**Product**
A folding electric multirotor drone for film cameras. It comes ready to fly, but without battery, gimbal and camera.

**Who needs it**
A rental firm hires it out to film crews. New hands unpack, fly, land and fold it every few days.

**Volume, cost, maker**
- 200 a year, at a making cost under €3,500.
- The maker is a small precision metalwork shop. It cannot cut carbon fibre, and has money for only a few small, simple moulds.

**Flight**
- Carries 5.7 kg: a battery of 25 N, and gimbal with camera of 31 N. Empty mass at most 5 kg.
- Runs at 22.2 V, 4,400 W at full power.
- Hovers 10 minutes at full load on a 22 Ah pack.
- If one motor stops, it still comes down under control.
- No visible shake in the picture.

**Size**
- In flight at most 1.2 m wide.
- Folded, standing, propellers on: within 650 x 650 x 600 mm.

**Camera**
- At least 400 mm between gimbal mount and ground.
- Nothing that touches the ground may show in the picture; clear within 10 s of take-off.

**Must fit**
- Battery: up to 200 x 90 x 65 mm, two-pole plug with 8 mm contacts, 14 mm apart.
- Gimbal: four M3 screws on a 60 mm square; XT30 plug with two signal contacts.

**Hard use**
- Stands fully loaded on a slippery floor; takes a level landing at 3 g.
- Folding leaves no loose parts, and folded arms stay put in a van.
- Battery and gimbal plug in only one way round. One quick move by hand makes the propellers safe.
- A broken propeller is changed on site with hand tools.
- Lights show at dusk when the nose points at the crew.
- Dry weather, 0 to 40 °C, dust, wet grass.

# The design

## What 10 kg in the air asks

An empty mass of 4.29 kg plus 5.7 kg gives 10 kg, or 98 N. The load cases are:

- **Hover:** 24.5 N at each of four corners.
- **Full throttle:** an estimated 17 kg of lift, or 42 N a corner.
- **Standing on a slippery floor:** 49 N on each of two legs, with no help from friction.
- **Landing at 3 g:** 147 N on each leg.

## Choices that set the layout

| Choice | Taken | Why the other loses |
|---|---|---|
| Rotors | four coaxial pairs, 15 inch | Four single rotors lose a whole corner with one motor. Eight side by side, with 20 mm between tips, need 1.35 m. |
| Arms | swing sideways between two plates | Pull-off arms are loose parts, and their power plugs would be worked at every set-up. |
| Plates | 2 mm 6061 sheet | Carbon laminate saves about 0.3 kg, but must be bought cut to our own outline. |
| Arm tube | stock carbon, 30 x 1.5 | The same tube in aluminium resonates near hover speed. |
| Leg drive | lead screw | A geared servo would have to hold 10.5 N m whenever the drone stands. |

The rotor diagonal is 800 mm and the blades sweep 980 x 920 mm. The lower rotors work in the upper ones' wash; that is the price of the narrow span.

If one motor stops, its partner gives about 21 N at full throttle. If the opposite corner matched that, the other two would carry 28 N each of their 42 N, but the lone rotor would have nothing left to steer with. So the flight controller holds this diagonal at 0.8 x 21 = 17 N a corner and the other at (98 - 2 x 17) / 2 = 32 N. Against yaw, the opposite corner lifts its 17 N with one rotor only, the one that turns against the lone rotor, so that their torques cancel; its partner idles. The other two corners steer yaw by shifting lift between their partners. The speed controllers report each rotor's speed, which shows at once when one has stopped.

## Rotors

A 390 rpm/V motor gives 9.55 / 390 = 0.0245 N m per ampere.

| Axis | Needs | Has |
|---|---|---|
| Rotor, hover | 0.29 N m at 5,600 rpm (estimate), 12 A | 0.41 N m steady, 0.6 N m peak |
| Lead screw, leg nearly level | 0.025 N m | 0.04 N m steady, 0.1 N m peak |

Drive is direct, on two 4 x 9 x 4 bearings. Each motor has its own 35 A controller in the pod. Air enters at the pod's back, passes the controllers and reaches each motor through ducts in its seat.

Shaft power in hover is 8 x 170 W. At about 77% efficiency the pack gives 80 A, so 80% of 22 Ah lasts 13 minutes.

## An arm that folds, locks and rings above hover speed

Each arm turns on a 6 mm pin between plates 36 mm apart. Front arms fold back 105° into round notches in the plates; rear arms then fold forward 134° along the sides. Acetal leaves under the belly snap behind them.

A lock screw sits 31 mm behind each pivot. At full throttle it holds 42 N x 242 / 31 = 330 N, or 86 MPa in its 2.2 mm waist, besides its tightening. Backed out 12 turns, it stays in a short thread of its bush. New hands may wind on, and after 23 turns it would come right out. So a turned stop, glued over the bush's rim, meets its head after 14 turns in front and 17 at the rear, where the heads are lower; only the key passes through. A key turned at 0.5 N m presses the head against it with about 0.5 / (0.2 x 0.003) = 830 N, or 6 MPa in the glue. The upper blades, parked for folding, pass beside the stops; one that strays over a stop still clears it by 3.7 mm at its lowest edge. The front screws take a 2.5 mm key and the rear ones a 2 mm key, which is a nuisance.

For a held arm, k = 3 x 100,000 x 13,674 / 242³ = 289 N/mm. With a pod of about 0.5 kg it rings at 120 Hz. That is clear of hover, 93 Hz, but full throttle, about 122 Hz, meets it. How hard the arm then shakes must be worked out before release, and a stiffer tube taken if it is too hard. Aluminium would give 100 Hz.

## Legs out of the picture

The legs swing 62° outward to level, between the rotor discs. The raised skids pass about 30 mm outside the blade tips.

Each gear motor turns an M5 screw, whose nut swings a forked lever. Lifting takes an estimated 0.65 N m, so the nut pulls 0.65 x cos²16° / 0.016 = 38 N. The thread's lead angle of 3° is well below its friction angle, so it holds the leg without a brake. The stroke of 21 mm takes 26 turns, or 5 s at 310 rpm. Limit switches end it.

Standing, the lever's 11 mm stud bends with 49 N x sin 28° x 438 mm = 10 N m, or 78 MPa. Two bars tie the housings together. They share 49 N x 245 mm = 12 N m, about 44 MPa at their inner bolt holes. Both are 7075, which yields at about 500 MPa.

## Balance, battery and current

The gimbal hangs 95 mm ahead of centre and the pack 121 mm behind: 31 x 95 against 25 x 121 N mm. The pack stands on its 65 mm edge, which leaves 8 mm to the folded front motors; laid flat it would hit them. Its tray slides in from the tail, and a spring plunger locks it.

Battery current passes a fused key with a finger loop, which is pulled out to make the drone safe. Each arm has an XT60 plug for 30 A steady and 60 A peak; it draws 20 A in hover and 50 A at most. A 12 AWG pair and two signal leads run through each tube, leave beside the pivot and lie in slack loops between the plates. The power board sits in the tail, away from the compass on its mast.

## What the shop makes and buys

| Pieces | Material | Process, and what it asks |
|---|---|---|
| Plates, battery tray | 6061-T6 | routed sheet: through cuts, rounded inner corners |
| Root and pod halves | 6061-T6 | milled: split at mid height, so that tools and wires get in |
| Retract housings, skid clamps, hubs, rails | 6061-T6 | milled |
| Leg levers, bridge bars | 7075-T6 | milled |
| Motor seats, posts, screw stops, GPS mast and dish | 6061-T6 | turned |
| Pivot pins, lead screws; barrel nuts | stainless 303; brass | turned |
| Arm and leg tubes | carbon fibre epoxy | stock sizes, bought cut and drilled |
| Blades | PA6-GF30 | moulded, 1,600 a year of each hand |
| Lenses; bumpers | PC; EPDM | moulded, 800 a year each |
| Catches; skid caps | acetal | milled; turned |
| Board guard, aerial feet | PA12 | powder printed: 200 and 400 a year earn no mould |

At 800 a year of each hand, milling the arm shells avoids casting dies. The tubes are clear-coated and their cut ends sealed, because bare carbon corrodes aluminium in the wet. Motors, controllers, flight controller, switches, plain bushes and connectors are bought.

## Building and mending

Motors and controllers go into the pod halves first; these then close over tube, wires and lamp. Posts, retracts and electronics go on the lower plate. The arms drop onto their pins and the top plate closes over them. The lock screws go in, and a stop is glued over each. Legs, propellers and tray follow.

The shop balances every complete propeller, spares too, with lacquer on the lighter blade. Two screws free a complete propeller. Changing an arm means taking off the top plate: 15 post screws, four pivot screws and four lock screws. That is workshop work, accepted because that plate holds every pivot and lock. So is changing a worn lock screw, whose stop must be heated to free the glue.

## Check against the brief

| Target | Verdict |
|---|---|
| 200 a year, under €3,500 | Not costed, which must be done before release; sheet plates, stock tubes and few moulds serve it |
| 5.7 kg carried, at most 5 kg empty | Empty mass met, 4.29 kg; lift to be tested |
| 22.2 V, 4,400 W | Met as a short peak, 8 x 550 W; motors and arm plugs do not bear it steadily, so the flight controller eases off before they overheat, after a time to be measured. With a motor out it does not ease off but lands at once, or the lone rotor would lose its reserve. |
| 10 minutes' hover | To be tested; 13 expected |
| One motor out | To be tested; the lone rotor keeps 21 - 17 = 4 N to steer with |
| No visible shake | Not met. The plates, tied only by posts and pivot pins, are softer than a held arm, and some frame resonances are expected near 93 Hz. Balanced propellers weaken the shake, and the flight controller has a notch filter that follows the rotors' speed. The filter only calms the controls, so the gimbal also needs captive rubber mounts, their stiffness to be worked out. |
| 1.2 m wide | Met: 1.05 m, legs raised |
| 650 x 650 x 600 mm folded | Met with each blade parked in its place: 566 x 530 x 527 mm |
| 400 mm under the mount | Met: 446 mm now; the rubber mounts may take 46 mm of it at most |
| Legs clear in 10 s | To be tested; about 6 s expected. The raised skids still reach 42 mm below the mount, 0.5 m out to each side; which lenses see them in a sideways shot must be worked out from the height of the camera. |
| Battery and gimbal fit | Met: 200 mm of tray for the pack on its 65 mm edge, 8 mm contacts 14 mm apart, four M3 nuts on a 60 mm square, XT30 with two signal contacts; the rubber mounts must keep the 60 mm screw square and leave the gimbal's socket within reach |
| Slippery floor | To be tested; stud at 78 MPa |
| 3 g level landing | To be tested; stud at 234 MPa, leg tube at 57 MPa. The legs have no springs, so landing on one bumper, or a drop of more than a few centimetres, overloads them. So the flight controller makes every landing itself, with the motors on until both skids stand, at a sink speed that one bumper bears, to be found by test. |
| No loose parts, arms stay folded | First not met: the arming key comes away in the hand, and needs a cord that ties it to the tail. The lock screws stay: a stop over its head ends each one's way after 14 or 17 turns, and it would come out only after 23; catch force to be tested |
| One-way plugs, safe by one move | Met: keyed sockets, arming key |
| Propeller changed on site | Met: two screws |
| Lights from ahead | To be tested; the front windows face within 17° of straight ahead, the rear ones 41° outward |
| Dust, wet grass, 40 °C | To be tested; the motors are open for cooling |

The model that follows does not have the rubber mounts and the key's cord yet. They must be in before any drone is hired out, and lift sharing, throttle limit, automatic landing and notch filter must be set in its flight controller.

design.py (build123d, millimetres) builds the pieces and their assembly, and ends with product, the parts list, where each made piece names the folder of its shop programs. Its other words: bodies: what moves as one, the first standing still; joins: how the copies of a body hold; joints: a tree, each at 0 in the pose drawn; stops: copies that meet at the end of a range; loops: pins that close a linkage; couples: gears, screws, belts and cables; followers: pushed along until they touch; cables: drawn only; order: each copy with the way it comes from, and how far; show: about six seconds of the product at work; limbs: a latch, tab or flap that bends as part of its piece; carries: the load of its use; yearly: how many are made in a year; spec: the ratings, loads, sizes and flows of such a product; drives: what moves each axis; tools: tool points with their payload; balances: it walks, flies, swims or balances. Part 1 of 3:

FILE: design.py
"""Coaxial X8 camera drone: four folding arms, eight rotors with folding blades, two retracting legs."""
import math
from collections import defaultdict, namedtuple
from functools import cache

from build123d import *


# ---- Fastener sizes
PITCH = {1.6: 0.35, 2: 0.4, 2.5: 0.45, 3: 0.5, 4: 0.7, 5: 0.8}
CLEAR = {1.6: 1.8, 2: 2.2, 2.5: 2.7, 3: 3.2}
RUN_OUT = 1.5  # a tap drill goes this much deeper than its thread
SINK_D = 6.8  # countersink for ISO 10642 M3
LEAD_IN = 0.3
PRESS = 0.02  # a hole for a dowel is reamed this much under

# ---- Body
MID = 466  # height of the arm axes
GAP, PLATE = 36, 2
DECK, ROOF = MID - GAP / 2, MID + GAP / 2  # inner faces of the two plates
BELLY, TOP = DECK - PLATE, ROOF + PLATE  # their outer faces
NOSE, SIDE, TAIL = -208, 76, 181
WING = [(98, 77), (135, 111), (126, 138), (104, 154), (66, 174), (32, TAIL)]
NOTCH_D = 61  # takes a folded front pod
TONGUE_W, TONGUE_L = 22, 24
POST_D, POST_WAIST, POST_END, POST_THREAD = 6, 4, 7, 7
NOSE_POST = (0, -202.5)
PLAIN_POSTS = [(34, -82), (40.5, 129)]
TAIL_POST = (31.5, 166)
RETRACT_XS, RETRACT_Y = (25.5, 45.5), 15
RAIL_X, RAIL_Y, RAIL_STEP = 62, 113, 27
# Openings, as (x, y, width, length, corner radius); those off the centre line have a twin
WINDOWS = [(50, -118, 15, 75, 5), (51.5, 144, 12, 42, 5)]
TOP_OPENINGS = [(0, -113, 44, 36, 16), (0, 72, 40, 16, 6), (0, 91, 30, 34, 8), (0, 170, 20, 6, 2.9)]
TOP_HOLES = [(0, 1, 21), (42, -24, 8), (16, -83, 2.5), (70, 2, 2.5), (20.5, 37, 2.5)]
MOTOR_GROMMET, SWITCH_GROMMET = (0, -5), (34, -27)  # for the retracts' leads
GROMMET_HOLE, GROMMET_BORE, GROMMET_D, GROMMET_LIP = 8, 5, 11, 1.5
RACK_Y, RACK_STEP = -95, 60  # four M3 on a square take the gimbal's rack, where it balances the battery
RACK_NUT_HOLE, RACK_NUT_SHANK, RACK_NUT_D, RACK_NUT_H = 4.2, 4.29, 5.6, 1.5

# ---- Arms: x runs from the pivot to the rotor axis
ARM = 242
FRONT_PIVOT, FRONT_ANGLE, FRONT_FOLD = (59, -198), -16.5, 105
REAR_PIVOT, REAR_ANGLE = (117, 114), 41
PIVOT_D, PIVOT_PLAY = 6, 0.03
CONE_D, CONE_TOP, CONE_H = 10, 6, 2
LOCK_X, LOCK_HOLE, LOCK_KEEP, LOCK_TURNS = -31, 3.4, 2, 12  # backed out of the arm, the lock screw runs on into a short thread of its bush, which keeps it
LOCK_L, LOCK_THREAD, LOCK_WAIST, LOCK_WASHER = 12, 4.5, 2.2, 0.45
INSERT_D, INSERT_L, INSERT_SUNK, INSERT_THREAD = 5, 6, 0.1, 7.5  # a steel thread in the arm's tail
LOCK_FLANGE, LOCK_FLANGE_H, LOCK_SHANK, LOCK_SHANK_H = 15, 1.5, 7, 5.5
LOCK_RIM_D, LOCK_RIM_BORE, LOCK_RIM_H = 10, 7, 5  # stands round the lock screw's head and bears its stop
STOP_D, STOP_T, STOP_TURNS = 12, 2, (14, 17)  # a front lock screw meets its stop after so many turns, and a rear one, whose head is lower
STOP_ROOM = LOCK_WASHER + 3 + STOP_TURNS[0] * PITCH[3]  # over the bush's flange, with a cap head of 3
GROOVE_W, GROOVE_DEPTH, GROOVE_SWEEP, GROOVE_SHORT = 7.6, 2.5, 45, 0.3  # the lock bush runs in it and stops the opening arm
DRAG_CORD = 1.3  # an O-ring round each pivot bush, squeezed a fifth, damps the swing of the unlocked arm
BLOCK_W, BLOCK_H, BLOCK_TAIL, BLOCK_NOSE = 34, 16.95, -38, 8
BLOCK_CORNER, BLOCK_EDGE = 5, 1.5
SLEEVE_D, SLEEVE_END, BLEND = 33, 38, 3
TUBE_D, TUBE_WALL, TUBE_L, TUBE_START = 30, 1.5, 203, 8.5
PINCH = 0.15  # off each half's seam beside the tube, so that the screws squeeze the tube
WAY_D, WAY_END = TUBE_D - 2 * BLEND, -22  # room for the wires
PORT_X, PORT_W, PORT_H = -12.5, 11, 19
TAIL_SCREW, TAIL_SINK, TAIL_THREAD = (-26.5, 8), 6, 6.5
BUSH_D, BUSH_L, BUSH_FLANGE, BUSH_T = 8, 4, 12, 1
CROSS_D, CROSS_L, CROSS_THREAD, CROSS_SEAT, SEAT_D = 4.5, 29.4, 6, 16.2, 6
ROOT_CROSS, POD_CROSS, SAFETY_X = 29, -37, -45

# ---- Catches for the folded arms: a leaf under the belly, whose nose stands up through the lower plate
CATCH_LEAF, CATCH_W, CATCH_T, CATCH_L, CATCH_SCREWS = 30, 24, 3, 47, (33, 42)
CATCH_NOSE, CATCH_TIP, CATCH_NOTCH = 8, 3, 10
CATCH_BITE, CATCH_BEND = 2.1, 4.4  # the arm presses the nose down this far, with about 30 N; the leaf may bend so many degrees
FRONT_CATCH_X, FRONT_CATCH_ANGLE, REAR_CATCH_ANGLE, NOTCH_ANGLES = 162, 252, 174, (0, 54)

# ---- Pods: z runs from the seam toward the motor
POD_D, POD_BORE, POD_H = 56, 52, 24.5
LEDGE_D, LEDGE_Z, LEDGE_TOP = 36, 13, 16
SOCKET_END, SOCKET_FLOOR = -54, -30  # a wall of 1 mm stands between the cove at the socket's floor and the pod's bore
SCALLOP_D, SCALLOP_DEPTH = 12, 2.5
TAB_END, TAB_W, TAB_H, TAB_SCREW, TAB_CORNER, TAB_BLEND = 37, 10, 6, 33, 1.5, 3.2
TAB_SEAT, TAB_SINK = 5, 1.5
WINDOW_W, WINDOW_H, WINDOW_R = 40, 23, 8
LENS_PLAY, LENS_LIP, LENS_BACK, LENS_EDGE = 0.4, 0.8, 24.5, 15  # the lip's edge, which has the gate, stays 0.7 clear of the pod's ledge
LAMP_W, LAMP_H, LAMP_Y, LAMP_HOLE, PCB, BOARD_CORNER = 30, 20, 10.5, 2.4, 1.6, 2
LAMP_SCREWS, LAMP_BOSS, LAMP_PILOT, LAMP_PILOT_L = [(11.5, 6.5), (-11.5, -6.5)], 4.4, 1.8, 5.6
SEAT_FLOOR, SEAT_BORE, SEAT_PLAY, RING_D, RING_H = 3, 37, 0.06, 55.6, 1.7
SEAT_PCD, SEAT_THREAD, SEAT_HOLE = 43.6, 6, 9
# Each bell draws air in at the pod's back, past the speed controllers, and up through ledge, seat and stator
VENT_XS, VENT_W, VENT_H = (-9, 0, 9), 6, 20
DUCT_R, DUCT_SWEEP, DUCT_ANGLES, SEAT_DUCT_W, LEDGE_DUCT_W = 24, 56, (0, 120, 240), 7, 11  # the first duct also takes the phase leads
ESC_X, ESC_SIZE, ESC_PAD, ESC_UNDER, ESC_TERMINAL = -3, (28, 13), (24, 10), 4, 6  # narrow enough to leave the motor's screws free
PHASE_X, PHASE_Z, PHASE_STEP = 13, 4.5, 2.8  # where the leads leave the motor's base
MOTOR_Z = LEDGE_TOP + SEAT_FLOOR
TAPE = 1

# ---- Motors: 4211 outrunner, 390 rpm/V
MOTOR_H, MOTOR_BASE, MOTOR_PCD, SHAFT_D = 23, 36, 25, 4
STATOR_D, STATOR_H, STATOR_Z, SLOTS, POLES = 42, 11, 8, 24, 22
BELL_D, BELL_Z, BELL_RIM, BELL_BOSS, SPOKES = 50, 8.2, 18.5, 19, 6

# ---- Propellers: 15 x 5.4 inch
HUB_Z = MOTOR_Z + MOTOR_H
HUB_BASE, HUB_GAP, CAP_T, HUB_L, HUB_W = 2.5, 5, 3, 49, 22
HUB_BLOCK, HUB_CORNER, HUB_SCREW, HUB_BORE = (25, 17), 2, 6, SHAFT_D + 0.02
BLADE_X, BLADE_POST, BLADE_BORE, ROOT_D, ROOT_T, NECK = 19, 5, 5.2, 15, 4.4, 4.5
ROOT_PLAY = 0.5  # the hub's block is hollowed round each blade's eye
BLADE_FOLD = 105  # the neck meets the hub's block
# radius, leading edge, trailing edge, height of the pitch axis, pitch angle, thickness, edge land
BLADE_ROWS = [(22, NECK, -NECK, 0, 0, 3.8, 2.4), (29, NECK, -NECK, 0, 0, 3.8, 2.4), (36, 5, -9, 0.6, 13, 3.7, 1.4),
              (45, 5.5, -18, 1.6, 20, 3.3, 0.9), (55, 6, -26, 1.6, 21, 3, 0.9), (65, 6, -28, 1.1, 18.5, 2.8, 0.9),
              (80, 6.5, -26, 0.5, 15, 2.6, 0.9), (105, 7, -21, 0, 11.7, 2.3, 0.9), (135, 6.5, -15, 0, 9.2, 2, 0.9),
              (165, 5, -10, 0, 7.5, 1.6, 0.9), (180, 3, -7.5, 0, 6.9, 1.4, 0.9), (190.5, -1.5, -5, 0, 6.5, 1.1, 0.9)]
BLADE_STATIONS, CAMBER = 49, 0.035

# ---- Retracts: x runs outward from the leg's pivot
LEG_X, LEG_Z, SPLAY = 56, 416, 28
LEG_SWING = 90 - SPLAY
SCREW_Z, FORK_DOWN = 16, 46  # the fork leans this far outward with the leg down
NUT_DOWN, NUT_UP = (SCREW_Z * math.tan(math.radians(a)) for a in (FORK_DOWN, FORK_DOWN - LEG_SWING))
CASE_W, CASE_ROOM, CASE_IN, CASE_OUT, CASE_WALL = 20, 13, -25, 33.5, 5
CASE_TOP, CASE_BOSS, CASE_SILL, CASE_BACK, CASE_CORNER = BELLY - LEG_Z, 9, 10.5, 4, 4.3
FLANGE_T, FLANGE_W, FLANGE_ENDS = 4, 38, (-35, -6)
BRIDGE_W, BRIDGE_H, BRIDGE_END, BRIDGE_L, BRIDGE_TAPER = 8, 13, 5, 100, (29, 40.5)  # two bars carry the landing moment from one case to the other
NUT_D, NUT_L, NUT_SLOT, TRIP_D, TRIP_L = 9.95, 19.6, 10.1, 5, 6  # the nut's tip trips the limit switches
LEVER_BUSH_L, LEVER_BUSH_PLAY = 12, 0.02
LEVER_W, LEVER_BOSS, FORK_W, FORK_L, FORK_ROOT, FORK_GAP = 12.9, 9, 18, 26, 15.5, 6
FORK_FLOOR, PRONG_X, PRONG_W = 9.5, 15, 13  # the outer prong takes the landing, and is deeper at its root
STUD_D, STUD_L, STUD_PLAY, STUD_COVE = 11, 24, 0.04, 2
LEAD_D, JOURNAL_D, JOURNAL_PLAY, JOURNAL_BORE, JOURNAL_L = 5, 4, 0.04, 5.5, 3
THRUST_D, THRUST_T, SHIM_D, SHIM_T, END_PLAY = 9.5, 0.75, 8, 0.5, 0.05
RACE_D, RACE_H, RACE_T, RACE_SEAT, RACE_SUNK = 9, 4, 1.2, 9.2, 2  # thrust ball bearing F4-9M
COUPLING_D, COUPLING_L, COUPLING_BORE, COUPLING_ROOM, GRUB_X = 8, 8, 7, 12.4, -19
MOUNT_T, MOUNT_H, MOUNT_SCREW, MOUNT_THREAD = 1.5, 13, 8.2, 5
GEAR_W, GEAR_H, GEAR_BOX, GEAR_CAN, GEAR_SHAFT, GEAR_FLAT, GEAR_SCREWS = 12, 10, 9, 15, 3, 2.5, 9  # N20 gear motor
SWITCH_SIZE, SWITCH_FOOT, SWITCH_PITCH, SWITCH_PINS, SWITCH_PIN_L = (12.8, 6.5, 5.8), 1.5, 6.5, 5.08, 3.5  # subminiature microswitch 13 x 6
SWITCH_HINGE, SWITCH_LEVER, SWITCH_LIFT, SWITCH_SWING = (-5.4, 5.3), (10.8, 0.3, 3.2), 12.5, 10.5
SWITCH_TOUCH, SWITCH_PRESSED = 10, 10.3  # along the lever, and degrees at the slot's end; it switches 0.5 mm before that

# ---- Legs: distances down from the pivot
BUMPER_D, BUMPER_L, BUMPER_Y = 24, 14, 175
LEG = (LEG_Z - BUMPER_D / 2) / math.cos(math.radians(SPLAY))
SOCKET_TOP, SOCKET_L, SOCKET_D, SOCKET_BARREL, SOCKET_NECK, SOCKET_DEPTH = 20, 56, 26, 12, 13, 24
SOCKET_PINS, SPRING_PIN = (30, 68), 3
LEG_D, LEG_WALL, LEG_L, LEG_GLUE = 22, 1.5, 391, 0.1
LEG_START = SOCKET_TOP + SOCKET_L - SOCKET_DEPTH
SKID_D, SKID_WALL, SKID_L = 12, 1, 364
CLAMP_WALL, CLAMP_SLIT, CLAMP_H, CLAMP_L, CLAMP_WEB = 1.6, 0.8, 37, 52, 3
CLAMP_FOOT, CLAMP_ROUND, CLAMP_RIB = 12, 3, 2
CLAMP_BOLT, CLAMP_SEAT, CLAMP_SPOT, CLAMP_SCREW = 30, 12.3, 7, (18.5, 11)
SKID_CAP_D, SKID_CAP_L, SKID_CAP_END, SKID_CAP_GROOVE, SKID_CAP_BORE = 17.5, 22, 3, 16.3, 12.1

# ---- Battery tray, under the rear half
RAIL_L, RAIL_H, RAIL_IN, RAIL_OUT, RAIL_GROOVE = 70, 17, -10, 5, -3.3
FLARE, FLARE_L, TRAY_TAPER, TRAY_TAPER_L = 2, 8, 5, 12  # lead-ins: up and down at the rails' ends, sideways on the tray
TRAY_DROP, TRAY_PLAY, TRAY_Y, TRAY_L, STRAP_X = 10, 0.15, 21, 200, 35
PLUNGER_D, PLUNGER_PITCH, PLUNGER_L, PLUNGER_PIN, PLUNGER_TRAVEL = 8, 1, 13, 4, 4  # short index plunger M8 x 1, in the left rail
PLUNGER_FLATS, PLUNGER_HEX, KNOB_D, KNOB_H, PLUNGER_BACK = 10, 3.5, 16, 12, 0.2

# ---- Electronics
MAST_Y, MAST_H, MAST_D, MAST_FOOT = 45, 25, 5, 26
DISH_D, DISH_H, DISH_BOSS, DISH_SEAT = 45, 5.5, 14, 1
PUCK_D, PUCK_H = 40, 11
STANDOFF = 7
# The power board lies in the tail, well away from the compass
POWER_Y, POWER_SIZE, POWER_T = 134, (74, 55), 2
POWER_HOLES = [(x, y) for x in (-32.5, 32.5) for y in (-23, 23)]
GUARD_WALL, GUARD_FLOOR, GUARD_HOLE, GUARD_PAD = 1.5, 1, 6.8, 12
LEFT, RIGHT = -1, 1  # of a socket, for one who looks the way it faces
Tabs = namedtuple("Tabs", "pitch ahead d")  # a socket's two fixing tabs, ahead of its solder pins; drawn round
Socket = namedtuple("Socket", "w h length back pitch contact depth pin plus tabs")  # right-angle: back is from its solder pins to its closed end
INLET, ARMING = Socket(28, 14, 34, 5, 14, 8, 18, 5, RIGHT, None), Socket(24, 11, 34, 5, 13, 7, 12, 5, RIGHT, None)
XT60 = Socket(15.5, 8.2, 17, 4, 7.2, 3.5, 7, 2.7, LEFT, Tabs(13.5, 6, 1.6))  # XT60PW-F
XT30 = Socket(10.2, 5.2, 13, 3, 5, 2, 5, 1.6, RIGHT, Tabs(11, 5, 0.8))  # XT30PW-F
SOCKET_EAR = 0.2  # of a socket's body round each tab
XT60_PLUG, XT30_PLUG, KEY_L, LOOP_D, LOOP_HOLE, LOOP_T, SOCKET_SCREW, PIN_PLAY = 16, 10, 22, 28, 20, 5, 18, 0.2
# Sockets on the board, as (x, y, angle from facing aft)
INLET_AT, ARMING_AT, GIMBAL_AT = (-13.5, 20, 0), (15.5, 20, 0), (0, -17.5, 180)
FEEDS = {"front right": (19.5, -14.5, 180), "front left": (-19.5, -14.5, 180), "rear right": (24, 6.5, -90), "rear left": (-24, 6.5, 90)}
PILOT_PLUG, RETRACT_PLUG, SENSE_PLUG = (24, -5.5), (-24, -5.5), (32, -5.5)  # JST XH, PH and GH, so that no lead fits another's socket
PILOT_PITCH = 2.5
DRIVER_Y, DRIVER_SIZE = 17, (38, 56)
DRIVER_HOLES = [(x, y) for x in (-15, 15) for y in (-24, 24)]
SUPPLY_PLUG, COMMAND_PLUG, LEG_PLUG, PLUG_PITCH = (-5, 24.5), (0, -24.5), (15, -12), 2
PILOT_Y, PILOT_SIZE, FOAM = -56, (35, 60, 20), 3
RADIO_Y, RADIO_SIZE = 66, (22, 36, 8)
AERIAL, AERIAL_ANGLE, AERIAL_D, AERIAL_L, AERIAL_Z, AERIAL_FOOT = (68, 162), 45, 3, 75, 4, (14, 8, 7)
OUTLET_Y, OUTLET_SIZE, OUTLET_FLANGE, OUTLET_SCREW = -125, (15, 7, 10), (30, 8, 4), 11.5  # the gimbal's socket

# ---- Harness: each arm has a red and a black 12 AWG wire, one over the other, and a signal lead on each side of them
POWER_WIRE, PHASE_WIRE, SIGNAL_WIRE, FINE_WIRE, GIMBAL_WIRE = 3.8, 2.7, 1.6, 1.2, 3
BEND, BUNDLE_BEND, STRAND = 3.15, 13.5, 2  # a lead's bends in diameters; a bundle's in mm; from a bundle's middle to each lead
BUNDLE_START, BUNDLE_Y = 50, 6.2  # it passes beside the cross pin and the pivot
BRAID_W, BRAID_H, BRAID_WALL, TIE_W = 6.8, 8.6, 0.3, 2.5
# Corners of the bundle from the root to its tie. A rear one dips to the lower plate, under the tab of the folding front pod.
FRONT_WAY = [(BUNDLE_START, BUNDLE_Y, 0), (-13.5, BUNDLE_Y, 0), (-13.5, 26, 0)]
REAR_WAY = [(BUNDLE_START, BUNDLE_Y, -5), (-11.5, BUNDLE_Y, 5), (-16.5, 33, -13.5), (-36, 19.6, -13.2)]

UP, DOWN = (Align.CENTER, Align.CENTER, Align.MIN), (Align.CENTER, Align.CENTER, Align.MAX)
FLIP = Rot(180, 0, 0)


# ======== Helpers
def polar(r, angle, centre=(0, 0)):
    return centre[0] + r * math.cos(math.radians(angle)), centre[1] + r * math.sin(math.radians(angle))


def twins(points):
    """Each point and its mirror image in the centre line."""
    return [(s * p[0], *p[1:]) for p in points for s in ((1, -1) if p[0] else (1,))]


def outline(corners, plane=Plane.XY):
    """A face through corners (u, v), or (u, v, radius) where a corner is rounded."""
    with BuildSketch() as sketch:
        with BuildLine():
            Polyline([c[:2] for c in corners], close=True)
        make_face()
        for c in corners:
            if len(c) > 2 and c[2]:
                fillet(sketch.vertices().sort_by_distance((*c[:2], 0))[0], c[2])
    return plane * sketch.sketch.face()


def bore(d, depth):
    """A blind hole down from the current locations."""
    Cylinder(d / 2, depth, align=DOWN, mode=Mode.SUBTRACT)


def tapped(d, depth):
    """A blind thread down from the current locations, with its tap drill."""
    bore(d, depth)
    bore(d - PITCH[d], depth + RUN_OUT)


def lead_in(d):
    """A chamfer on the mouth of a bore, down from the current locations."""
    Cone(d / 2, d / 2 + LEAD_IN, LEAD_IN, align=DOWN, mode=Mode.SUBTRACT)


def countersunk(depth):
    """A clearance hole for an M3 countersunk screw, down from the current locations."""
    bore(CLEAR[3], depth)
    Cone(CLEAR[3] / 2, SINK_D / 2, (SINK_D - CLEAR[3]) / 2, align=DOWN, mode=Mode.SUBTRACT)


# ======== Plates
# A fold ends where the pod meets the plates: a front pod the floor of its notch, a rear pod their side.
REAR_FOLD = -90 - REAR_ANGLE - math.degrees(math.asin((REAR_PIVOT[0] - SIDE - POD_D / 2) / ARM))
HINGES = [(FRONT_PIVOT, FRONT_ANGLE, FRONT_FOLD), (REAR_PIVOT, REAR_ANGLE, REAR_FOLD)]
PIVOTS = twins([pivot for pivot, _, _ in HINGES])
LOCKS = twins([polar(LOCK_X, angle, pivot) for pivot, angle, _ in HINGES])
NOTCH = polar((NOTCH_D - POD_D) / 2, 0, polar(ARM, FRONT_ANGLE + FRONT_FOLD, FRONT_PIVOT))
RETRACT_POSTS = twins([(x, -RETRACT_Y) for x in RETRACT_XS])
RETRACT_BOLTS = twins([(x, RETRACT_Y) for x in RETRACT_XS])
RAIL_POSTS = twins([(RAIL_X, RAIL_Y - RAIL_STEP), (RAIL_X, RAIL_Y)])
RAIL_BOLTS = twins([(RAIL_X, RAIL_Y + RAIL_STEP)])
FREE_POSTS = twins([NOSE_POST, *PLAIN_POSTS, TAIL_POST])
POSTS = FREE_POSTS + RETRACT_POSTS + RAIL_POSTS
STANDOFFS = [(x, y + POWER_Y) for x, y in POWER_HOLES] + [(x, y + DRIVER_Y) for x, y in DRIVER_HOLES]
SOCKET_SCREWS = [(x, POWER_Y + y + SOCKET_SCREW) for x, y, _ in (INLET_AT, ARMING_AT)]
OUTLET_SCREWS = twins([(OUTLET_SCREW, OUTLET_Y)])
GROMMETS = twins([MOTOR_GROMMET, SWITCH_GROMMET])
RACK_HOLES = twins([(RACK_STEP / 2, RACK_Y + s * RACK_STEP / 2) for s in (1, -1)])
# A front catch's nose stands behind the folded tube; a rear one's in the lock groove under the folded root.
CATCH_ASIDE = CATCH_TIP / 2 + math.sqrt(CATCH_BITE * (TUBE_D - CATCH_BITE))
NOSES = [(polar(CATCH_ASIDE, FRONT_ANGLE + FRONT_FOLD - 90, polar(FRONT_CATCH_X, FRONT_ANGLE + FRONT_FOLD, FRONT_PIVOT)), FRONT_CATCH_ANGLE),
         (polar(LOCK_X, REAR_ANGLE + REAR_FOLD, REAR_PIVOT), REAR_CATCH_ANGLE)]
CATCH_HOLES = twins([polar(x, angle, nose) for nose, angle in NOSES for x in CATCH_SCREWS])


def sided(side, point, angle, z=0):
    """A place on the right, or its twin on the left."""
    return Pos(side * point[0], point[1], z) * Rot(0, 0, angle if side > 0 else 180 - angle)


def plate_outline(tongue):
    near, far, floor = NOTCH[1] - NOTCH_D / 2, NOTCH[1] + NOTCH_D / 2, NOTCH[0] - NOTCH_D / 2
    half = [(TONGUE_W / 2, NOSE - TONGUE_L, 2), (TONGUE_W / 2, NOSE, 3)] if tongue else []
    half += [(SIDE, NOSE, 13), (SIDE, near, 3), (floor, near, NOTCH_D / 2 - 0.5), (floor, far, NOTCH_D / 2 - 0.5), (SIDE, far, 30), *[(x, y, 10) for x, y in WING]]
    return outline(half + [(-x, y, r) for x, y, r in reversed(half)])


def make_top_plate():
    with BuildPart() as plate:
        extrude(plate_outline(False), PLATE, dir=(0, 0, 1))
        with BuildSketch():
            for x, y, w, length, r in twins(WINDOWS + TOP_OPENINGS):
                with Locations((x, y)):
                    RectangleRounded(w, length, r)
            for x, y, d in twins(TOP_HOLES):
                with Locations((x, y)):
                    Circle(d / 2)
            with Locations(*POSTS, *PIVOTS, (0, MAST_Y)):
                Circle(CLEAR[3] / 2)
            with Locations(*LOCKS):
                Circle(LOCK_SHANK / 2)
        extrude(amount=PLATE, mode=Mode.SUBTRACT)
    return plate.part


def make_lower_plate():
    with BuildPart() as plate:
        extrude(plate_outline(True), PLATE, dir=(0, 0, 1))
        with BuildSketch():
            for x, y, w, length, r in twins(WINDOWS[:1]):
                with Locations((x, y)):
                    RectangleRounded(w, length, r)
            with Locations(*GROMMETS):
                Circle(GROMMET_HOLE / 2)
            with Locations(*POSTS, *PIVOTS, *RETRACT_BOLTS, *RAIL_BOLTS, *STANDOFFS, *SOCKET_SCREWS, *OUTLET_SCREWS, *CATCH_HOLES):
                Circle(CLEAR[3] / 2)
            with Locations(*RACK_HOLES):
                Circle(RACK_NUT_HOLE / 2)
            with Locations((0, OUTLET_Y)):
                RectangleRounded(OUTLET_SIZE[0] + 0.4, OUTLET_SIZE[1] + 0.4, 1.7)
            with Locations(*[sided(side, nose, angle) * Pos(CATCH_NOTCH / 2, 0) for (nose, _), angle in zip(NOSES, NOTCH_ANGLES) for side in (1, -1)]):
                SlotCenterToCenter(CATCH_NOTCH, CATCH_NOTCH)
        extrude(amount=PLATE, both=True, mode=Mode.SUBTRACT)
    return plate.part


POST_SHAPE = [(POST_D / 2 - LEAD_IN, 0), (POST_D / 2, LEAD_IN), (POST_D / 2, POST_END + 1), (POST_WAIST / 2, POST_END + 5)]
POST_SHAPE += [(r, GAP - z) for r, z in reversed(POST_SHAPE)]


def make_post():
    with BuildPart() as post:
        revolve(outline([(0, 0), *POST_SHAPE, (0, GAP)], Plane.XZ))
        with Locations(Pos(0, 0, GAP), FLIP):
            tapped(3, POST_END)
    return post.part


def rod_shape(d, length):
    return [(d / 2 - LEAD_IN, 0), (d / 2, LEAD_IN), (d / 2, length - LEAD_IN), (d / 2 - LEAD_IN, length)]


def make_pivot_pin():
    with BuildPart() as pin:
        revolve(outline([(0, 0), *rod_shape(PIVOT_D - PIVOT_PLAY, GAP), (0, GAP)], Plane.XZ))
        with Locations(Pos(0, 0, GAP), FLIP):
            tapped(3, POST_THREAD)
    return pin.part


CONE_SHAPE = [(CONE_D / 2, 0), (CONE_D / 2, CONE_H / 2), (CONE_TOP / 2, CONE_H)]


def make_cone_washer():
    with BuildPart() as washer:
        revolve(outline([(CLEAR[3] / 2, 0), *CONE_SHAPE, (CLEAR[3] / 2, CONE_H)], Plane.XZ))
    return washer.part


LOCK_R = LOCK_SHANK / 2 - 0.03  # bond line
RIM_R, RIM_TOP = LOCK_RIM_D / 2 - 0.03, -LOCK_FLANGE_H - LOCK_RIM_H
RIM_SHAPE = [(LOCK_RIM_BORE / 2, -LOCK_FLANGE_H), (LOCK_RIM_BORE / 2, RIM_TOP), (RIM_R - LEAD_IN, RIM_TOP), (RIM_R, RIM_TOP + LEAD_IN), (RIM_R, -LOCK_FLANGE_H)]
LOCK_SHAPE = [(LOCK_FLANGE / 2 - 0.6, -LOCK_FLANGE_H), (LOCK_FLANGE / 2, 0.6 - LOCK_FLANGE_H), (LOCK_FLANGE / 2, 0), (LOCK_R, 0), (LOCK_R, LOCK_SHANK_H - LEAD_IN), (LOCK_R - LEAD_IN, LOCK_SHANK_H)]


def make_lock_bush():
    """The lock screw's waist passes through it and draws the arm's tail tight against its end."""
    with BuildPart() as bush:
        revolve(outline([(0, -LOCK_FLANGE_H), *RIM_SHAPE, *LOCK_SHAPE, (0, LOCK_SHANK_H)], Plane.XZ))
        Hole(1.5)
        with Locations((0, 0, LOCK_SHANK_H)):
            bore(LOCK_HOLE, LOCK_SHANK_H + LOCK_FLANGE_H - LOCK_KEEP)
    return bush.part


def make_screw_stop():
    """Glued over the lock bush's rim; the key passes through it, but not the lock screw's head."""
    r, top = STOP_D / 2, STOP_ROOM + STOP_T
    with BuildPart() as stop:
        revolve(outline([(0, 0), (r, 0), (r, top - 1), (r - 1, top), (0, top)], Plane.XZ))
        with Locations(FLIP):
            bore(LOCK_RIM_D, STOP_ROOM)
        Hole(CLEAR[3] / 2)
    return stop.part


def catch(under):
    """Lies against the belly, which is z = 0; under is the height over the lower plate of what it catches."""
    top, r, tip = PLATE + under + CATCH_BITE, CATCH_NOSE / 2, CATCH_TIP / 2
    with BuildPart() as leaf:
        with BuildSketch():
            add(outline([(0, -r), (CATCH_LEAF, -CATCH_W / 2), (CATCH_L, -CATCH_W / 2, 3), (CATCH_L, CATCH_W / 2, 3), (CATCH_LEAF, CATCH_W / 2), (0, r)]))
            Circle(r)
            with Locations(*[(x, 0) for x in CATCH_SCREWS]):
                Circle(CLEAR[3] / 2, mode=Mode.SUBTRACT)
        extrude(amount=-CATCH_T)
        Cylinder(r, top, align=UP)
        chamfer(leaf.edges().group_by(Axis.Z)[-1], r - tip)
    return leaf.part


def make_front_catch():
    return catch((GAP - TUBE_D) / 2)


def make_rear_catch():
    return catch(GAP / 2 - BLOCK_H)


# ======== Arms
def block_outline():
    w, c = BLOCK_W / 2, BLOCK_CORNER
    return outline([(BLOCK_TAIL, c - w), (BLOCK_TAIL + c, -w), (SLEEVE_END, -w), (SLEEVE_END, w), (BLOCK_TAIL + c, w), (BLOCK_TAIL, w - c)])


def groove_outline(hand):
    """An arc about the pivot, from the lock's thread out through one side."""
    with BuildSketch() as sketch:
        with BuildLine(mode=Mode.PRIVATE) as arc:
            CenterArc((0, 0), -LOCK_X, 180 + hand * math.degrees(GROOVE_SHORT / LOCK_X), -hand * GROOVE_SWEEP)
        SlotArc(arc.edge(), GROOVE_W)
    return sketch.sketch.face()


def root_half(hand):
    """One of each hand clamps a tube and turns on the pivot pin; the one whose groove suits the fold lies on top."""
    w, r, (x, y) = BLOCK_W / 2, SLEEVE_D / 2, TAIL_SCREW
    with BuildPart() as half:
        extrude(block_outline(), BLOCK_H, dir=(0, 0, 1))
        chamfer(half.edges().filter_by(Axis.X).group_by(Axis.Z)[-1], BLOCK_EDGE)
        revolve(outline([(BLOCK_TAIL - 1, 0), (SLEEVE_END, 0), (SLEEVE_END, r), (BLOCK_NOSE, r, BLEND), (BLOCK_NOSE, 2 * w), (BLOCK_TAIL - 1, 2 * w)]), Axis.X, mode=Mode.INTERSECT)
        revolve(outline([(WAY_END, 0), (SLEEVE_END, 0), (SLEEVE_END, TUBE_D / 2), (BLOCK_NOSE - BLEND, TUBE_D / 2, BLEND - 0.01), (BLOCK_NOSE - BLEND, WAY_D / 2), (WAY_END, WAY_D / 2, BLEND)]), Axis.X, mode=Mode.SUBTRACT)
        with BuildSketch(Plane.XZ):
            with Locations((PORT_X, 0)):
                SlotOverall(PORT_H, PORT_W, rotation=90)
        extrude(amount=BLOCK_W, both=True, mode=Mode.SUBTRACT)
        with Locations((PORT_X, 0, PINCH)):
            Box(2 * SLEEVE_END, 2 * BLOCK_W, BLOCK_H, align=(Align.MIN, Align.CENTER, Align.MAX), mode=Mode.SUBTRACT)
        extrude(Pos(0, 0, BLOCK_H) * groove_outline(hand), GROOVE_DEPTH, dir=(0, 0, -1), mode=Mode.SUBTRACT)
        with Locations((0, 0, BLOCK_H)):
            bore(BUSH_D, BLOCK_H)
            lead_in(BUSH_D)
            with Locations((LOCK_X, 0, -GROOVE_DEPTH)):
                tapped(INSERT_D, INSERT_THREAD)
            with Locations((x, y)):
                bore(CLEAR[3], BLOCK_H)
                bore(SEAT_D, TAIL_SINK)
            with Locations((ROOT_CROSS, 0)):
                bore(CLEAR[2.5], BLOCK_H)
                bore(SEAT_D, BLOCK_H - CROSS_SEAT)
        with Locations(Pos(x, -y) * FLIP):
            tapped(3, TAIL_THREAD)
    return half.part


def make_root_half_a():
    return root_half(1)


def make_root_half_b():
    return root_half(-1)


TUBE_CROSSES = [ROOT_CROSS - TUBE_START, ARM + POD_CROSS - TUBE_START]
TUBE_SAFETY, CROSS_HOLE = ARM + SAFETY_X - TUBE_START, CROSS_D + 0.1


def make_arm_tube():
    with BuildPart() as tube:
        with BuildSketch(Plane.YZ):
            Circle(TUBE_D / 2)
            Circle(TUBE_D / 2 - TUBE_WALL, mode=Mode.SUBTRACT)
        extrude(amount=TUBE_L)
        with Locations(*[(x, 0) for x in TUBE_CROSSES]):
            Hole(CROSS_HOLE / 2)
        with Locations(Pos(TUBE_SAFETY, 0) * Rot(90, 0, 0)):
            Hole(CLEAR[3] / 2)
    return tube.part


def make_cross_pin():
    """Stands across the tube; a screw at each end draws a half shell onto it."""
    with BuildPart() as pin:
        revolve(outline([(0, 0), *rod_shape(CROSS_D, CROSS_L), (0, CROSS_L)], Plane.XZ))
        with Locations(Pos(0, 0, CROSS_L), FLIP):
            tapped(2.5, CROSS_THREAD)
    return pin.part


SEAT_SCREWS = [polar(SEAT_PCD / 2, a + 60) for a in DUCT_ANGLES]
MOTOR_SCREWS = [polar(MOTOR_PCD / 2, a) for a in (45, 135, 225, 315)]
SCALLOP_Y = SLEEVE_D / 2 - SCALLOP_DEPTH + SCALLOP_D / 2


def pod_outline():
    """The barrel with its tab."""
    with BuildSketch() as sketch:
        Circle(POD_D / 2)
        Rectangle(TAB_END, TAB_W, align=(Align.MIN, Align.CENTER))
        corners = sketch.vertices().group_by(Axis.X)
        fillet(corners[-1], TAB_CORNER)
        fillet([v for v in sketch.vertices() if abs(abs(v.Y) - TAB_W / 2) < 0.01 and v.X < POD_D / 2], TAB_BLEND)
    return sketch.sketch.face()


def ducts(width):
    """Three arcs between the seat's screws."""
    with BuildSketch() as sketch:
        for angle in DUCT_ANGLES:
            with BuildLine(mode=Mode.PRIVATE) as arc:
                CenterArc((0, 0), DUCT_R - width / 2, angle - DUCT_SWEEP / 2, DUCT_SWEEP)
            SlotArc(arc.edge(), width)
    return sketch.sketch


@cache
def pod_shell():
    with BuildPart() as pod:
        Cylinder(POD_D / 2, 2 * POD_H)
        with BuildSketch(Plane.YZ.offset(SOCKET_END)):
            Circle(SLEEVE_D / 2)
        extrude(amount=-SOCKET_END)
        fillet([e for e in pod.edges() if e.geom_type not in (GeomType.CIRCLE, GeomType.LINE)], BLEND)
        split(bisect_by=Plane.XY)
        extrude(pod_outline(), TAB_H, dir=(0, 0, 1))
        with Locations((0, 0, POD_H)):
            bore(POD_BORE, POD_H - LEDGE_TOP)
            bore(LEDGE_D, POD_H)
            lead_in(POD_BORE)
        Cylinder(POD_BORE / 2, LEDGE_Z, align=UP, mode=Mode.SUBTRACT)
        extrude(ducts(LEDGE_DUCT_W), POD_H, dir=(0, 0, 1), mode=Mode.SUBTRACT)
        revolve(outline([(SOCKET_END, 0), (-LEDGE_D / 2, 0), (-LEDGE_D / 2, WAY_D / 2), (SOCKET_FLOOR + BLEND, WAY_D / 2), (SOCKET_FLOOR + BLEND, TUBE_D / 2, BLEND - 0.01), (SOCKET_END, TUBE_D / 2)]), Axis.X, mode=Mode.SUBTRACT)
        with Locations((SAFETY_X, SCALLOP_Y, POD_H), (SAFETY_X, -SCALLOP_Y, POD_H)):
            bore(SCALLOP_D, POD_H)
        with Locations((POD_CROSS, 0, POD_H)):
            bore(CLEAR[2.5], POD_H)
            bore(SEAT_D, POD_H - CROSS_SEAT)
        with Locations(*[Pos(*p, LEDGE_Z) * FLIP for p in SEAT_SCREWS]):
            countersunk(LEDGE_TOP - LEDGE_Z)
        with Locations((0, 0, PINCH)):
            Box(2 * POD_D, 2 * POD_D, POD_H, align=(Align.MAX, Align.CENTER, Align.MAX), mode=Mode.SUBTRACT)
    return pod.part


def pod_half(hand, tab_tapped):
    with BuildPart() as half:
        add(pod_shell())
        with BuildSketch(Plane.XZ):
            RectangleRounded(WINDOW_W, WINDOW_H, WINDOW_R)
        extrude(amount=hand * POD_D, mode=Mode.SUBTRACT)
        with BuildSketch(Plane.XZ):
            with Locations(*[(x, 0) for x in VENT_XS]):
                SlotOverall(VENT_H, VENT_W, rotation=90)
        extrude(amount=-hand * POD_D, mode=Mode.SUBTRACT)
        with Locations((TAB_SCREW, 0, TAB_H)):
            bore(2.5 if tab_tapped else CLEAR[2.5], TAB_H)
            if not tab_tapped:
                bore(TAB_SEAT, TAB_SINK)
    return half.part


def make_pod_half_a():
    return pod_half(1, tab_tapped=False)


def make_pod_half_b():
    return pod_half(-1, tab_tapped=True)


SEAT_H = POD_H - LEDGE_TOP + RING_H
SEAT_R = (POD_BORE - SEAT_PLAY) / 2
SEAT_SHAPE = [(SEAT_R - LEAD_IN, 0), (SEAT_R, LEAD_IN), (SEAT_R, SEAT_H - RING_H), (RING_D / 2, SEAT_H - RING_H), (RING_D / 2, SEAT_H - 1.2), (RING_D / 2 - 1.2, SEAT_H)]


def make_motor_seat():
    with BuildPart() as seat:
        revolve(outline([(SEAT_HOLE / 2, 0), *SEAT_SHAPE, (SEAT_BORE / 2, SEAT_H), (SEAT_BORE / 2, SEAT_FLOOR), (SEAT_HOLE / 2, SEAT_FLOOR)], Plane.XZ))
        with Locations(*[Pos(*p) * FLIP for p in SEAT_SCREWS]):
            tapped(3, SEAT_THREAD)
        with Locations(*[Pos(*p) * FLIP for p in MOTOR_SCREWS]):
            countersunk(SEAT_FLOOR)
        extrude(ducts(SEAT_DUCT_W), SEAT_H, dir=(0, 0, 1), mode=Mode.SUBTRACT)
    return seat.part


def barrel(r):
    """A length of the pod's barrel in the lens's frame, where z looks out of the window."""
    return Solid.make_cylinder(r, 200, Plane.XZ.offset(-100))


def make_lens():
    with BuildPart() as lip:  # behind the pod's wall
        with Locations((0, 0, LENS_EDGE)):
            Box(POD_BORE, WINDOW_H + 2 * LENS_LIP, LENS_EDGE, align=UP)
        add(barrel((POD_BORE - LENS_PLAY) / 2), mode=Mode.INTERSECT)
    with BuildPart() as lens:
        with BuildSketch(Plane.XY.offset(LENS_EDGE)):
            RectangleRounded(WINDOW_W - LENS_PLAY, WINDOW_H - LENS_PLAY, WINDOW_R)
        extrude(amount=LENS_EDGE, taper=0.7)
        add(barrel(POD_D / 2), mode=Mode.INTERSECT)
        add(lip.part)
        add(barrel(LENS_BACK), mode=Mode.SUBTRACT)
        with Locations(*[(*p, LAMP_Y) for p in LAMP_SCREWS]):
            Cone(LAMP_BOSS / 2, LAMP_BOSS / 2 + 0.15, LENS_BACK - 1.2 - LAMP_Y, align=UP)
        with Locations(*[Pos(*p, LAMP_Y) * FLIP for p in LAMP_SCREWS]):
            bore(LAMP_PILOT, LAMP_PILOT_L)
    return lens.part


def bare_board(size, thickness, *patterns):
    with BuildPart() as board:
        with BuildSketch():
            RectangleRounded(*size, BOARD_CORNER)
            for holes, d in patterns:
                with Locations(*holes):
                    Circle(d / 2, mode=Mode.SUBTRACT)
        extrude(amount=thickness)
    return board.part


def make_led_board():
    return bare_board((LAMP_W, LAMP_H), PCB, (LAMP_SCREWS, LAMP_HOLE))


def socket_pins(kind, place):
    """The minus and the plus pin of a socket."""
    return [polar(s * kind.plus * kind.pitch / 2, place[2], place[:2]) for s in (-1, 1)]


def socket_tabs(kind, place):
    return [polar(s * kind.tabs.pitch / 2, place[2], polar(kind.tabs.ahead, place[2] + 90, place[:2])) for s in (LEFT, RIGHT)]


POWER_SOCKETS = [(INLET, INLET_AT), (ARMING, ARMING_AT), (XT30, GIMBAL_AT), *[(XT60, place) for place in FEEDS.values()]]


def make_power_board():
    pins = [(socket_pins(kind, place), kind.pin + PIN_PLAY) for kind, place in POWER_SOCKETS]
    tabs = [(socket_tabs(kind, place), kind.tabs.d + PIN_PLAY) for kind, place in POWER_SOCKETS if kind.tabs]
    return bare_board(POWER_SIZE, POWER_T, (POWER_HOLES, CLEAR[3]), *pins, *tabs)


def make_board_guard():
    """Shuts in the live pins under the power board, and bears the two sockets that stand out behind it."""
    w, length = POWER_SIZE
    pads = [(x, y - POWER_Y) for x, y in SOCKET_SCREWS]
    with BuildPart() as guard:
        with BuildSketch():
            RectangleRounded(w, length, BOARD_CORNER)
            with Locations(*pads):
                Rectangle(GUARD_PAD, SOCKET_SCREW, align=(Align.CENTER, Align.MAX))
        extrude(amount=STANDOFF)
        with Locations(*pads):
            Cylinder(GUARD_PAD / 2, STANDOFF + POWER_T, align=UP)
            Hole(CLEAR[3] / 2 + 0.1)
        with BuildSketch(Plane.XY.offset(GUARD_FLOOR)):
            RectangleRounded(w - 2 * GUARD_WALL, length - 2 * GUARD_WALL, 1)
        extrude(amount=STANDOFF, mode=Mode.SUBTRACT)
        with Locations(*POWER_HOLES):
            Cylinder(GUARD_HOLE / 2, STANDOFF, align=UP, mode=Mode.SUBTRACT)
    return guard.part


def make_aerial_foot():
    """Holds an aerial's tube along x, so that it stands out behind the plates."""
    with BuildPart() as foot:
        Box(*AERIAL_FOOT, align=UP)
        fillet(foot.edges().filter_by(Axis.X).group_by(Axis.Z)[-1], 2.5)
        with Locations(Pos(0, 0, AERIAL_Z) * Rot(0, 90, 0)):
            Hole(AERIAL_D / 2 + 0.05)
    return foot.part


def make_retract_board():
    return bare_board(DRIVER_SIZE, PCB, (DRIVER_HOLES, CLEAR[3]))


# ======== Propellers
BLADE_POSTS, HUB_SCREWS = [(BLADE_X, 0), (-BLADE_X, 0)], [(0, HUB_SCREW), (0, -HUB_SCREW)]


def hub_outline():
    quarter = [(HUB_L / 2, 4.4, 4.6), (5, HUB_W / 2, 8)]
    half = quarter + [(-x, y, r) for x, y, r in reversed(quarter)]
    return outline(half + [(-x, -y, r) for x, y, r in half])


def make_hub():
    with BuildPart() as hub:
        extrude(hub_outline(), HUB_BASE, dir=(0, 0, 1))
        with BuildSketch(Plane.XY.offset(HUB_BASE)):
            RectangleRounded(*HUB_BLOCK, HUB_CORNER)
            with Locations(*BLADE_POSTS):
                Circle(ROOT_D / 2 + ROOT_PLAY, mode=Mode.SUBTRACT)
                Circle(BLADE_POST / 2)
        extrude(amount=HUB_GAP)
        Hole(HUB_BORE / 2)
        with Locations(FLIP):
            lead_in(HUB_BORE)
        with Locations(*HUB_SCREWS):
            Hole(CLEAR[3] / 2)
        with Locations(*BLADE_POSTS):
            Hole(1.5)
    return hub.part


def make_hub_cap():
    with BuildPart() as cap:
        extrude(hub_outline(), CAP_T, dir=(0, 0, 1))
        with Locations(*[(*p, CAP_T) for p in BLADE_POSTS + HUB_SCREWS]):
            countersunk(CAP_T)
    return cap.part


def blade_rows():
    """The rows at even steps, on curves that never overshoot them."""
    rows = BLADE_ROWS
    rates = [[(v - u) / (b[0] - a[0]) for u, v in zip(a, b)] for a, b in zip(rows, rows[1:])]
    slopes = [rates[0], *([2 * p * q / (p + q) if p * q > 0 else 0 for p, q in zip(a, b)] for a, b in zip(rates, rates[1:])), rates[-1]]
    for i in range(BLADE_STATIONS):
        r = rows[0][0] + (rows[-1][0] - rows[0][0]) * i / (BLADE_STATIONS - 1)
        k = max(k for k in range(len(rows) - 1) if rows[k][0] <= r)
        h = rows[k + 1][0] - rows[k][0]
        t = (r - rows[k][0]) / h
        yield [(1 + 2 * t) * (1 - t) ** 2 * a + t * (1 - t) ** 2 * h * p + t * t * (3 - 2 * t) * b + t * t * (t - 1) * h * q for a, b, p, q in zip(rows[k], rows[k + 1], slopes[k], slopes[k + 1])]


def aerofoil(row, skin):
    """Points from the leading to the trailing edge: skin 1 is the back, -1 the face, 0 the camber line."""
    r, front, back, rise, angle, thick, land = row
    twist = min(angle / 6, 1)
    points = []
    for t, full, foil in zip((0, 0.1, 0.3, 0.5, 0.7, 0.9, 1), (0, 0.5, 0.92, 1, 0.92, 0.5, 0), (0, 0.62, 1, 0.88, 0.6, 0.22, 0)):
        y = front + (back - front) * t
        z = rise + y * math.tan(math.radians(angle)) + twist * CAMBER * (front - back) * 4 * t * (1 - t)
        points.append(Vector(r - BLADE_X, y, z + skin * (land + (thick - land) * (full + (foil - full) * twist)) / 2))
    return points


def make_blade_ccw():
    """Turns anticlockwise, seen from above."""
    sections = []
    for row in blade_rows():
        back, face = aerofoil(row, 1), aerofoil(row, -1)
        sections.append(Wire([Edge.make_spline(back), Edge.make_line(back[-1], face[-1]), Edge.make_spline(face[::-1]), Edge.make_line(face[0], back[0])]))
    with BuildPart() as blade:
        add(Solid.make_loft(sections))
        revolve(outline([(0, -ROOT_T / 2), (ROOT_D / 2 - 0.1, -ROOT_T / 2), (ROOT_D / 2, 0), (ROOT_D / 2 - 0.1, ROOT_T / 2), (0, ROOT_T / 2)], Plane.XZ))
        Hole(BLADE_BORE / 2)
    return blade.part


def make_blade_cw():
    with BuildPart() as blade:
        add(mirror(make_blade_ccw(), Plane.XZ, mode=Mode.PRIVATE))
    return blade.part


# ======== Retracts and legs
CASE_SCREWS = [(x - LEG_X, s * RETRACT_Y) for x in RETRACT_XS for s in (1, -1)]
CASE_END = CASE_OUT - CASE_WALL

CASE_PROFILE = [(FLANGE_ENDS[0], CASE_TOP), (FLANGE_ENDS[0], CASE_TOP - FLANGE_T), (CASE_IN, CASE_TOP - FLANGE_T, 3.1), (CASE_IN, 6, 3), (0, -CASE_BOSS - 2, CASE_BOSS + 2), (CASE_END - 2, CASE_SILL, 3.1), (CASE_OUT, CASE_SILL), (CASE_OUT, CASE_TOP - 6), (SIDE - LEG_X, CASE_TOP)]
# A limit switch stands at each end of the nut's way, with its lever toward the nut: (x, z, which way up)
SWITCH_LEAN = math.radians(SWITCH_LIFT - SWITCH_PRESSED)
SWITCH_OFF = SWITCH_HINGE[1] + ((TRIP_D + SWITCH_LEVER[1]) / 2 + SWITCH_TOUCH * math.sin(SWITCH_LEAN)) / math.cos(SWITCH_LEAN)
SWITCHES = {name: (end - up * SWITCH_OFF, SCREW_Z - up * (SWITCH_TOUCH + SWITCH_HINGE[0]), up) for name, end, up in (("up", NUT_UP, 1), ("down", NUT_DOWN, -1))}
SWITCH_HOLES = [(x, z + s * SWITCH_PITCH / 2) for x, z, _ in SWITCHES.values() for s in (1, -1)]


def make_retract_case():
    with BuildPart() as case:
        extrude(outline(CASE_PROFILE, Plane.XZ), CASE_W / 2, both=True)
        with BuildSketch(Plane.XY.offset(CASE_TOP)):
            with Locations((sum(FLANGE_ENDS) / 2, 0)):
                Rectangle(FLANGE_ENDS[1] - FLANGE_ENDS[0], FLANGE_W)
        extrude(amount=-FLANGE_T)
        with BuildSketch():
            with Locations(((CASE_IN + CASE_BACK + CASE_END) / 2, 0)):
                RectangleRounded(CASE_END - CASE_IN - CASE_BACK, CASE_ROOM, CASE_CORNER)
            with Locations(*CASE_SCREWS):
                Circle(CLEAR[3] / 2)
        extrude(amount=CASE_TOP, both=True, mode=Mode.SUBTRACT)
        with BuildSketch(Plane.XZ):
            Circle((PIVOT_D - PRESS) / 2)
            with Locations(*SWITCH_HOLES):
                Circle(1.6 / 2)  # in both cheeks, so that the case serves on either side
            with Locations(((NUT_DOWN + NUT_UP) / 2, SCREW_Z)):
                SlotOverall(NUT_DOWN - NUT_UP + NUT_D, NUT_SLOT)
        extrude(amount=CASE_W, both=True, mode=Mode.SUBTRACT)
        with Locations(*[Pos(0, s * CASE_W / 2, 0) * Rot(-90 * s, 0, 0) for s in (1, -1)]):
            lead_in(PIVOT_D - PRESS)
        with Locations(Pos(CASE_OUT, 0, SCREW_Z) * Rot(0, 90, 0)):
            bore(JOURNAL_BORE, CASE_WALL + 1)
        with Locations(Pos(CASE_END - CASE_CORNER, 0, SCREW_Z) * Rot(0, -90, 0)):
            bore(RACE_SEAT, CASE_CORNER + RACE_SUNK)
        with Locations(Pos(CASE_IN, 0, SCREW_Z) * Rot(0, -90, 0)):
            bore(COUPLING_ROOM, CASE_BACK + CASE_CORNER)
            with Locations((0, MOUNT_SCREW), (0, -MOUNT_SCREW)):
                tapped(2, MOUNT_THREAD)
    return case.part


BRIDGE_HOLES = twins([(x, 0) for x in RETRACT_XS])


def make_bridge_bar():
    """Hangs from its top face; it is deepest between the inner bolts, where the moment is greatest."""
    half = [(BRIDGE_L / 2, 0), (BRIDGE_L / 2, -BRIDGE_END), (BRIDGE_TAPER[1], -BRIDGE_END, 6), (BRIDGE_TAPER[0], -BRIDGE_H, 1)]
    with BuildPart() as bar:
        extrude(outline(half + [(-x, *rest) for x, *rest in reversed(half)], Plane.XZ), BRIDGE_W / 2, both=True)
        with Locations(*BRIDGE_HOLES):
            Hole(CLEAR[3] / 2)
    return bar.part


MOUNT_HOLES, GEAR_HOLES = [(0, MOUNT_SCREW), (0, -MOUNT_SCREW)], [(GEAR_SCREWS / 2, 0), (-GEAR_SCREWS / 2, 0)]


def make_motor_plate():
    with BuildPart() as plate:
        with BuildSketch():
            RectangleRounded(MOUNT_H, CASE_W + 1, 2)
            Circle(2.1, mode=Mode.SUBTRACT)
            with Locations(*MOUNT_HOLES):
                Circle(CLEAR[2] / 2, mode=Mode.SUBTRACT)
            with Locations(*GEAR_HOLES):
                Circle(CLEAR[1.6] / 2, mode=Mode.SUBTRACT)
        extrude(amount=MOUNT_T)
    return plate.part


# Along the lead screw, from the leg's pivot. The case's outer wall takes its thrust both ways: a ball bearing inside as it lifts the leg, a shim and a flanged bush outside on landing; the lock nut sets the end play.
# Thread, nut, slots and bearing are greased with a lithium grease with MoS2.
LEAD_START = CASE_IN + 2
LEAD_THREAD = (LEAD_START + COUPLING_L + 2.5, CASE_END + RACE_SUNK - RACE_H)
LEAD_NUT = CASE_OUT + THRUST_T + SHIM_T + END_PLAY
LEAD_TIP = LEAD_NUT + 6.5
LEAD_SHAPE = [(COUPLING_D / 2 - LEAD_IN, LEAD_START), (COUPLING_D / 2, LEAD_START + LEAD_IN), (COUPLING_D / 2, LEAD_START + COUPLING_L), (LEAD_D / 2, LEAD_START + COUPLING_L),
              (LEAD_D / 2, LEAD_THREAD[1]), (JOURNAL_D / 2, LEAD_THREAD[1]), (JOURNAL_D / 2, LEAD_TIP - LEAD_IN), (JOURNAL_D / 2 - LEAD_IN, LEAD_TIP)]


def make_lead_screw():
    with BuildPart() as screw:
        revolve(outline([(0, LEAD_START), *LEAD_SHAPE, (0, LEAD_TIP)], Plane.XZ))
        with Locations(Pos(0, 0, LEAD_START) * FLIP):
            bore(GEAR_SHAFT + 0.05, COUPLING_BORE)
        with Locations(Pos(COUPLING_D / 2, 0, GRUB_X) * Rot(0, 90, 0)):
            bore(2.5, COUPLING_D / 2)
    return screw.part


NUT_SHAPE = [*rod_shape(NUT_D, NUT_L), (TRIP_D / 2, NUT_L), *rod_shape(TRIP_D, NUT_L + TRIP_L)[2:]]


def make_barrel_nut():
    with BuildPart() as nut:
        revolve(outline([(0, 0), *NUT_SHAPE, (0, NUT_L + TRIP_L)], Plane.XZ))
        with Locations(Pos(0, 0, NUT_L / 2) * Rot(0, 90, 0)):
            Hole(LEAD_D / 2)
    return nut.part


FORK_ANGLE = 90 - FORK_DOWN - SPLAY  # in the lever's frame, where the leg hangs along -y


def lever_outline():
    """Boss, fork, and the tang that neck and stud are cut from."""
    with BuildSketch() as sketch:
        Circle(LEVER_BOSS)
        Rectangle(SOCKET_NECK, SOCKET_TOP + STUD_L + 0.5, align=(Align.CENTER, Align.MAX))
        with Locations(Rot(0, 0, FORK_ANGLE)):
            add(outline([(0, FORK_W / 2), (0, -PRONG_W), (PRONG_X, -PRONG_W, 8), (FORK_L, -FORK_W / 2, 2.5), (FORK_L, FORK_W / 2, 2.5)]))
        fillet([v for v in sketch.vertices() if abs(abs(v.X) - SOCKET_NECK / 2) < 0.01 and v.Y > -SOCKET_TOP], 4)
        with Locations(Rot(0, 0, FORK_ANGLE) * Pos(FORK_L, 0)):
            SlotCenterToCenter(2 * (FORK_L - FORK_ROOT), NUT_SLOT, mode=Mode.SUBTRACT)
    return sketch.sketch.face()


def make_leg_lever():
    r, shoulder, end = (STUD_D - STUD_PLAY) / 2, STUD_COVE - SOCKET_TOP, -SOCKET_TOP - STUD_L
    with BuildPart() as lever:
        extrude(lever_outline(), LEVER_W / 2, both=True)
        with Locations(Rot(0, 0, FORK_ANGLE) * Pos(FORK_FLOOR, 0)):
            Box(FORK_L, 2 * PRONG_W + 4, FORK_GAP, align=(Align.MIN, Align.CENTER, Align.CENTER), mode=Mode.SUBTRACT)
        # The stud runs out into the neck by a cove, just above the socket's mouth
        revolve(outline([(STUD_D, shoulder), (r, shoulder, STUD_COVE), (r, end + LEAD_IN), (r - LEAD_IN, end), (0, end), (0, end - 1), (STUD_D, end - 1)]), Axis.Y, mode=Mode.SUBTRACT)
        Hole(BUSH_D / 2)
        with Locations(Pos(0, 0, LEVER_W / 2), Pos(0, 0, -LEVER_W / 2) * FLIP):
            lead_in(BUSH_D)
        with Locations((0, -SOCKET_PINS[0])):
            Hole(SPRING_PIN / 2)
    return lever.part


def make_leg_socket():
    """Stands on its wide end."""
    with BuildPart() as socket:
        with BuildSketch(Plane.XZ):
            with BuildLine():
                Polyline((SOCKET_NECK / 2, SOCKET_L), (STUD_D / 2 + LEAD_IN, SOCKET_L), (STUD_D / 2, SOCKET_L - LEAD_IN), (STUD_D / 2, SOCKET_DEPTH), ((LEG_D + LEG_GLUE) / 2, SOCKET_DEPTH),
                         ((LEG_D + LEG_GLUE) / 2, LEAD_IN), ((LEG_D + LEG_GLUE) / 2 + LEAD_IN, 0), (SOCKET_D / 2, 0), (SOCKET_D / 2, SOCKET_BARREL))
                TangentArc((SOCKET_D / 2, SOCKET_BARREL), (SOCKET_NECK / 2, SOCKET_L), tangent=(0, 1))
            make_face()
        revolve()
        with Locations(*[Pos(0, 0, SOCKET_TOP + SOCKET_L - s) * Rot(90, 0, 0) for s in SOCKET_PINS]):
            Hole(SPRING_PIN / 2)
    return socket.part


LEG_PIN, LEG_BOLT = SOCKET_PINS[1] - LEG_START, LEG - CLAMP_BOLT - LEG_START


def make_leg_tube():
    with BuildPart() as tube:
        Cylinder(LEG_D / 2, LEG_L, align=UP)
        Hole(LEG_D / 2 - LEG_WALL)
        with Locations(Pos(0, 0, LEG_PIN) * Rot(90, 0, 0)):
            Hole(SPRING_PIN / 2)
        with Locations(Pos(0, 0, LEG_BOLT) * Rot(0, 90, 0)):
            Hole(CLEAR[3] / 2)
    return tube.part


CLAMP_FLOOR = LEG - LEG_START - LEG_L - 0.5
CLAMP_SCREWS = twins([CLAMP_SCREW])
CLAMP_R, CRADLE_R = LEG_D / 2 + CLAMP_WALL, SKID_D / 2 + CLAMP_WALL


def clamp_web(bottom=0):
    half = [(CLAMP_L / 2, bottom), (CLAMP_L / 2, 15, 4), (CLAMP_R + CLAMP_RIB, 18, 5.5), (CLAMP_R + CLAMP_RIB, CLAMP_H)]
    return outline(half + [(-x, *rest) for x, *rest in reversed(half)])
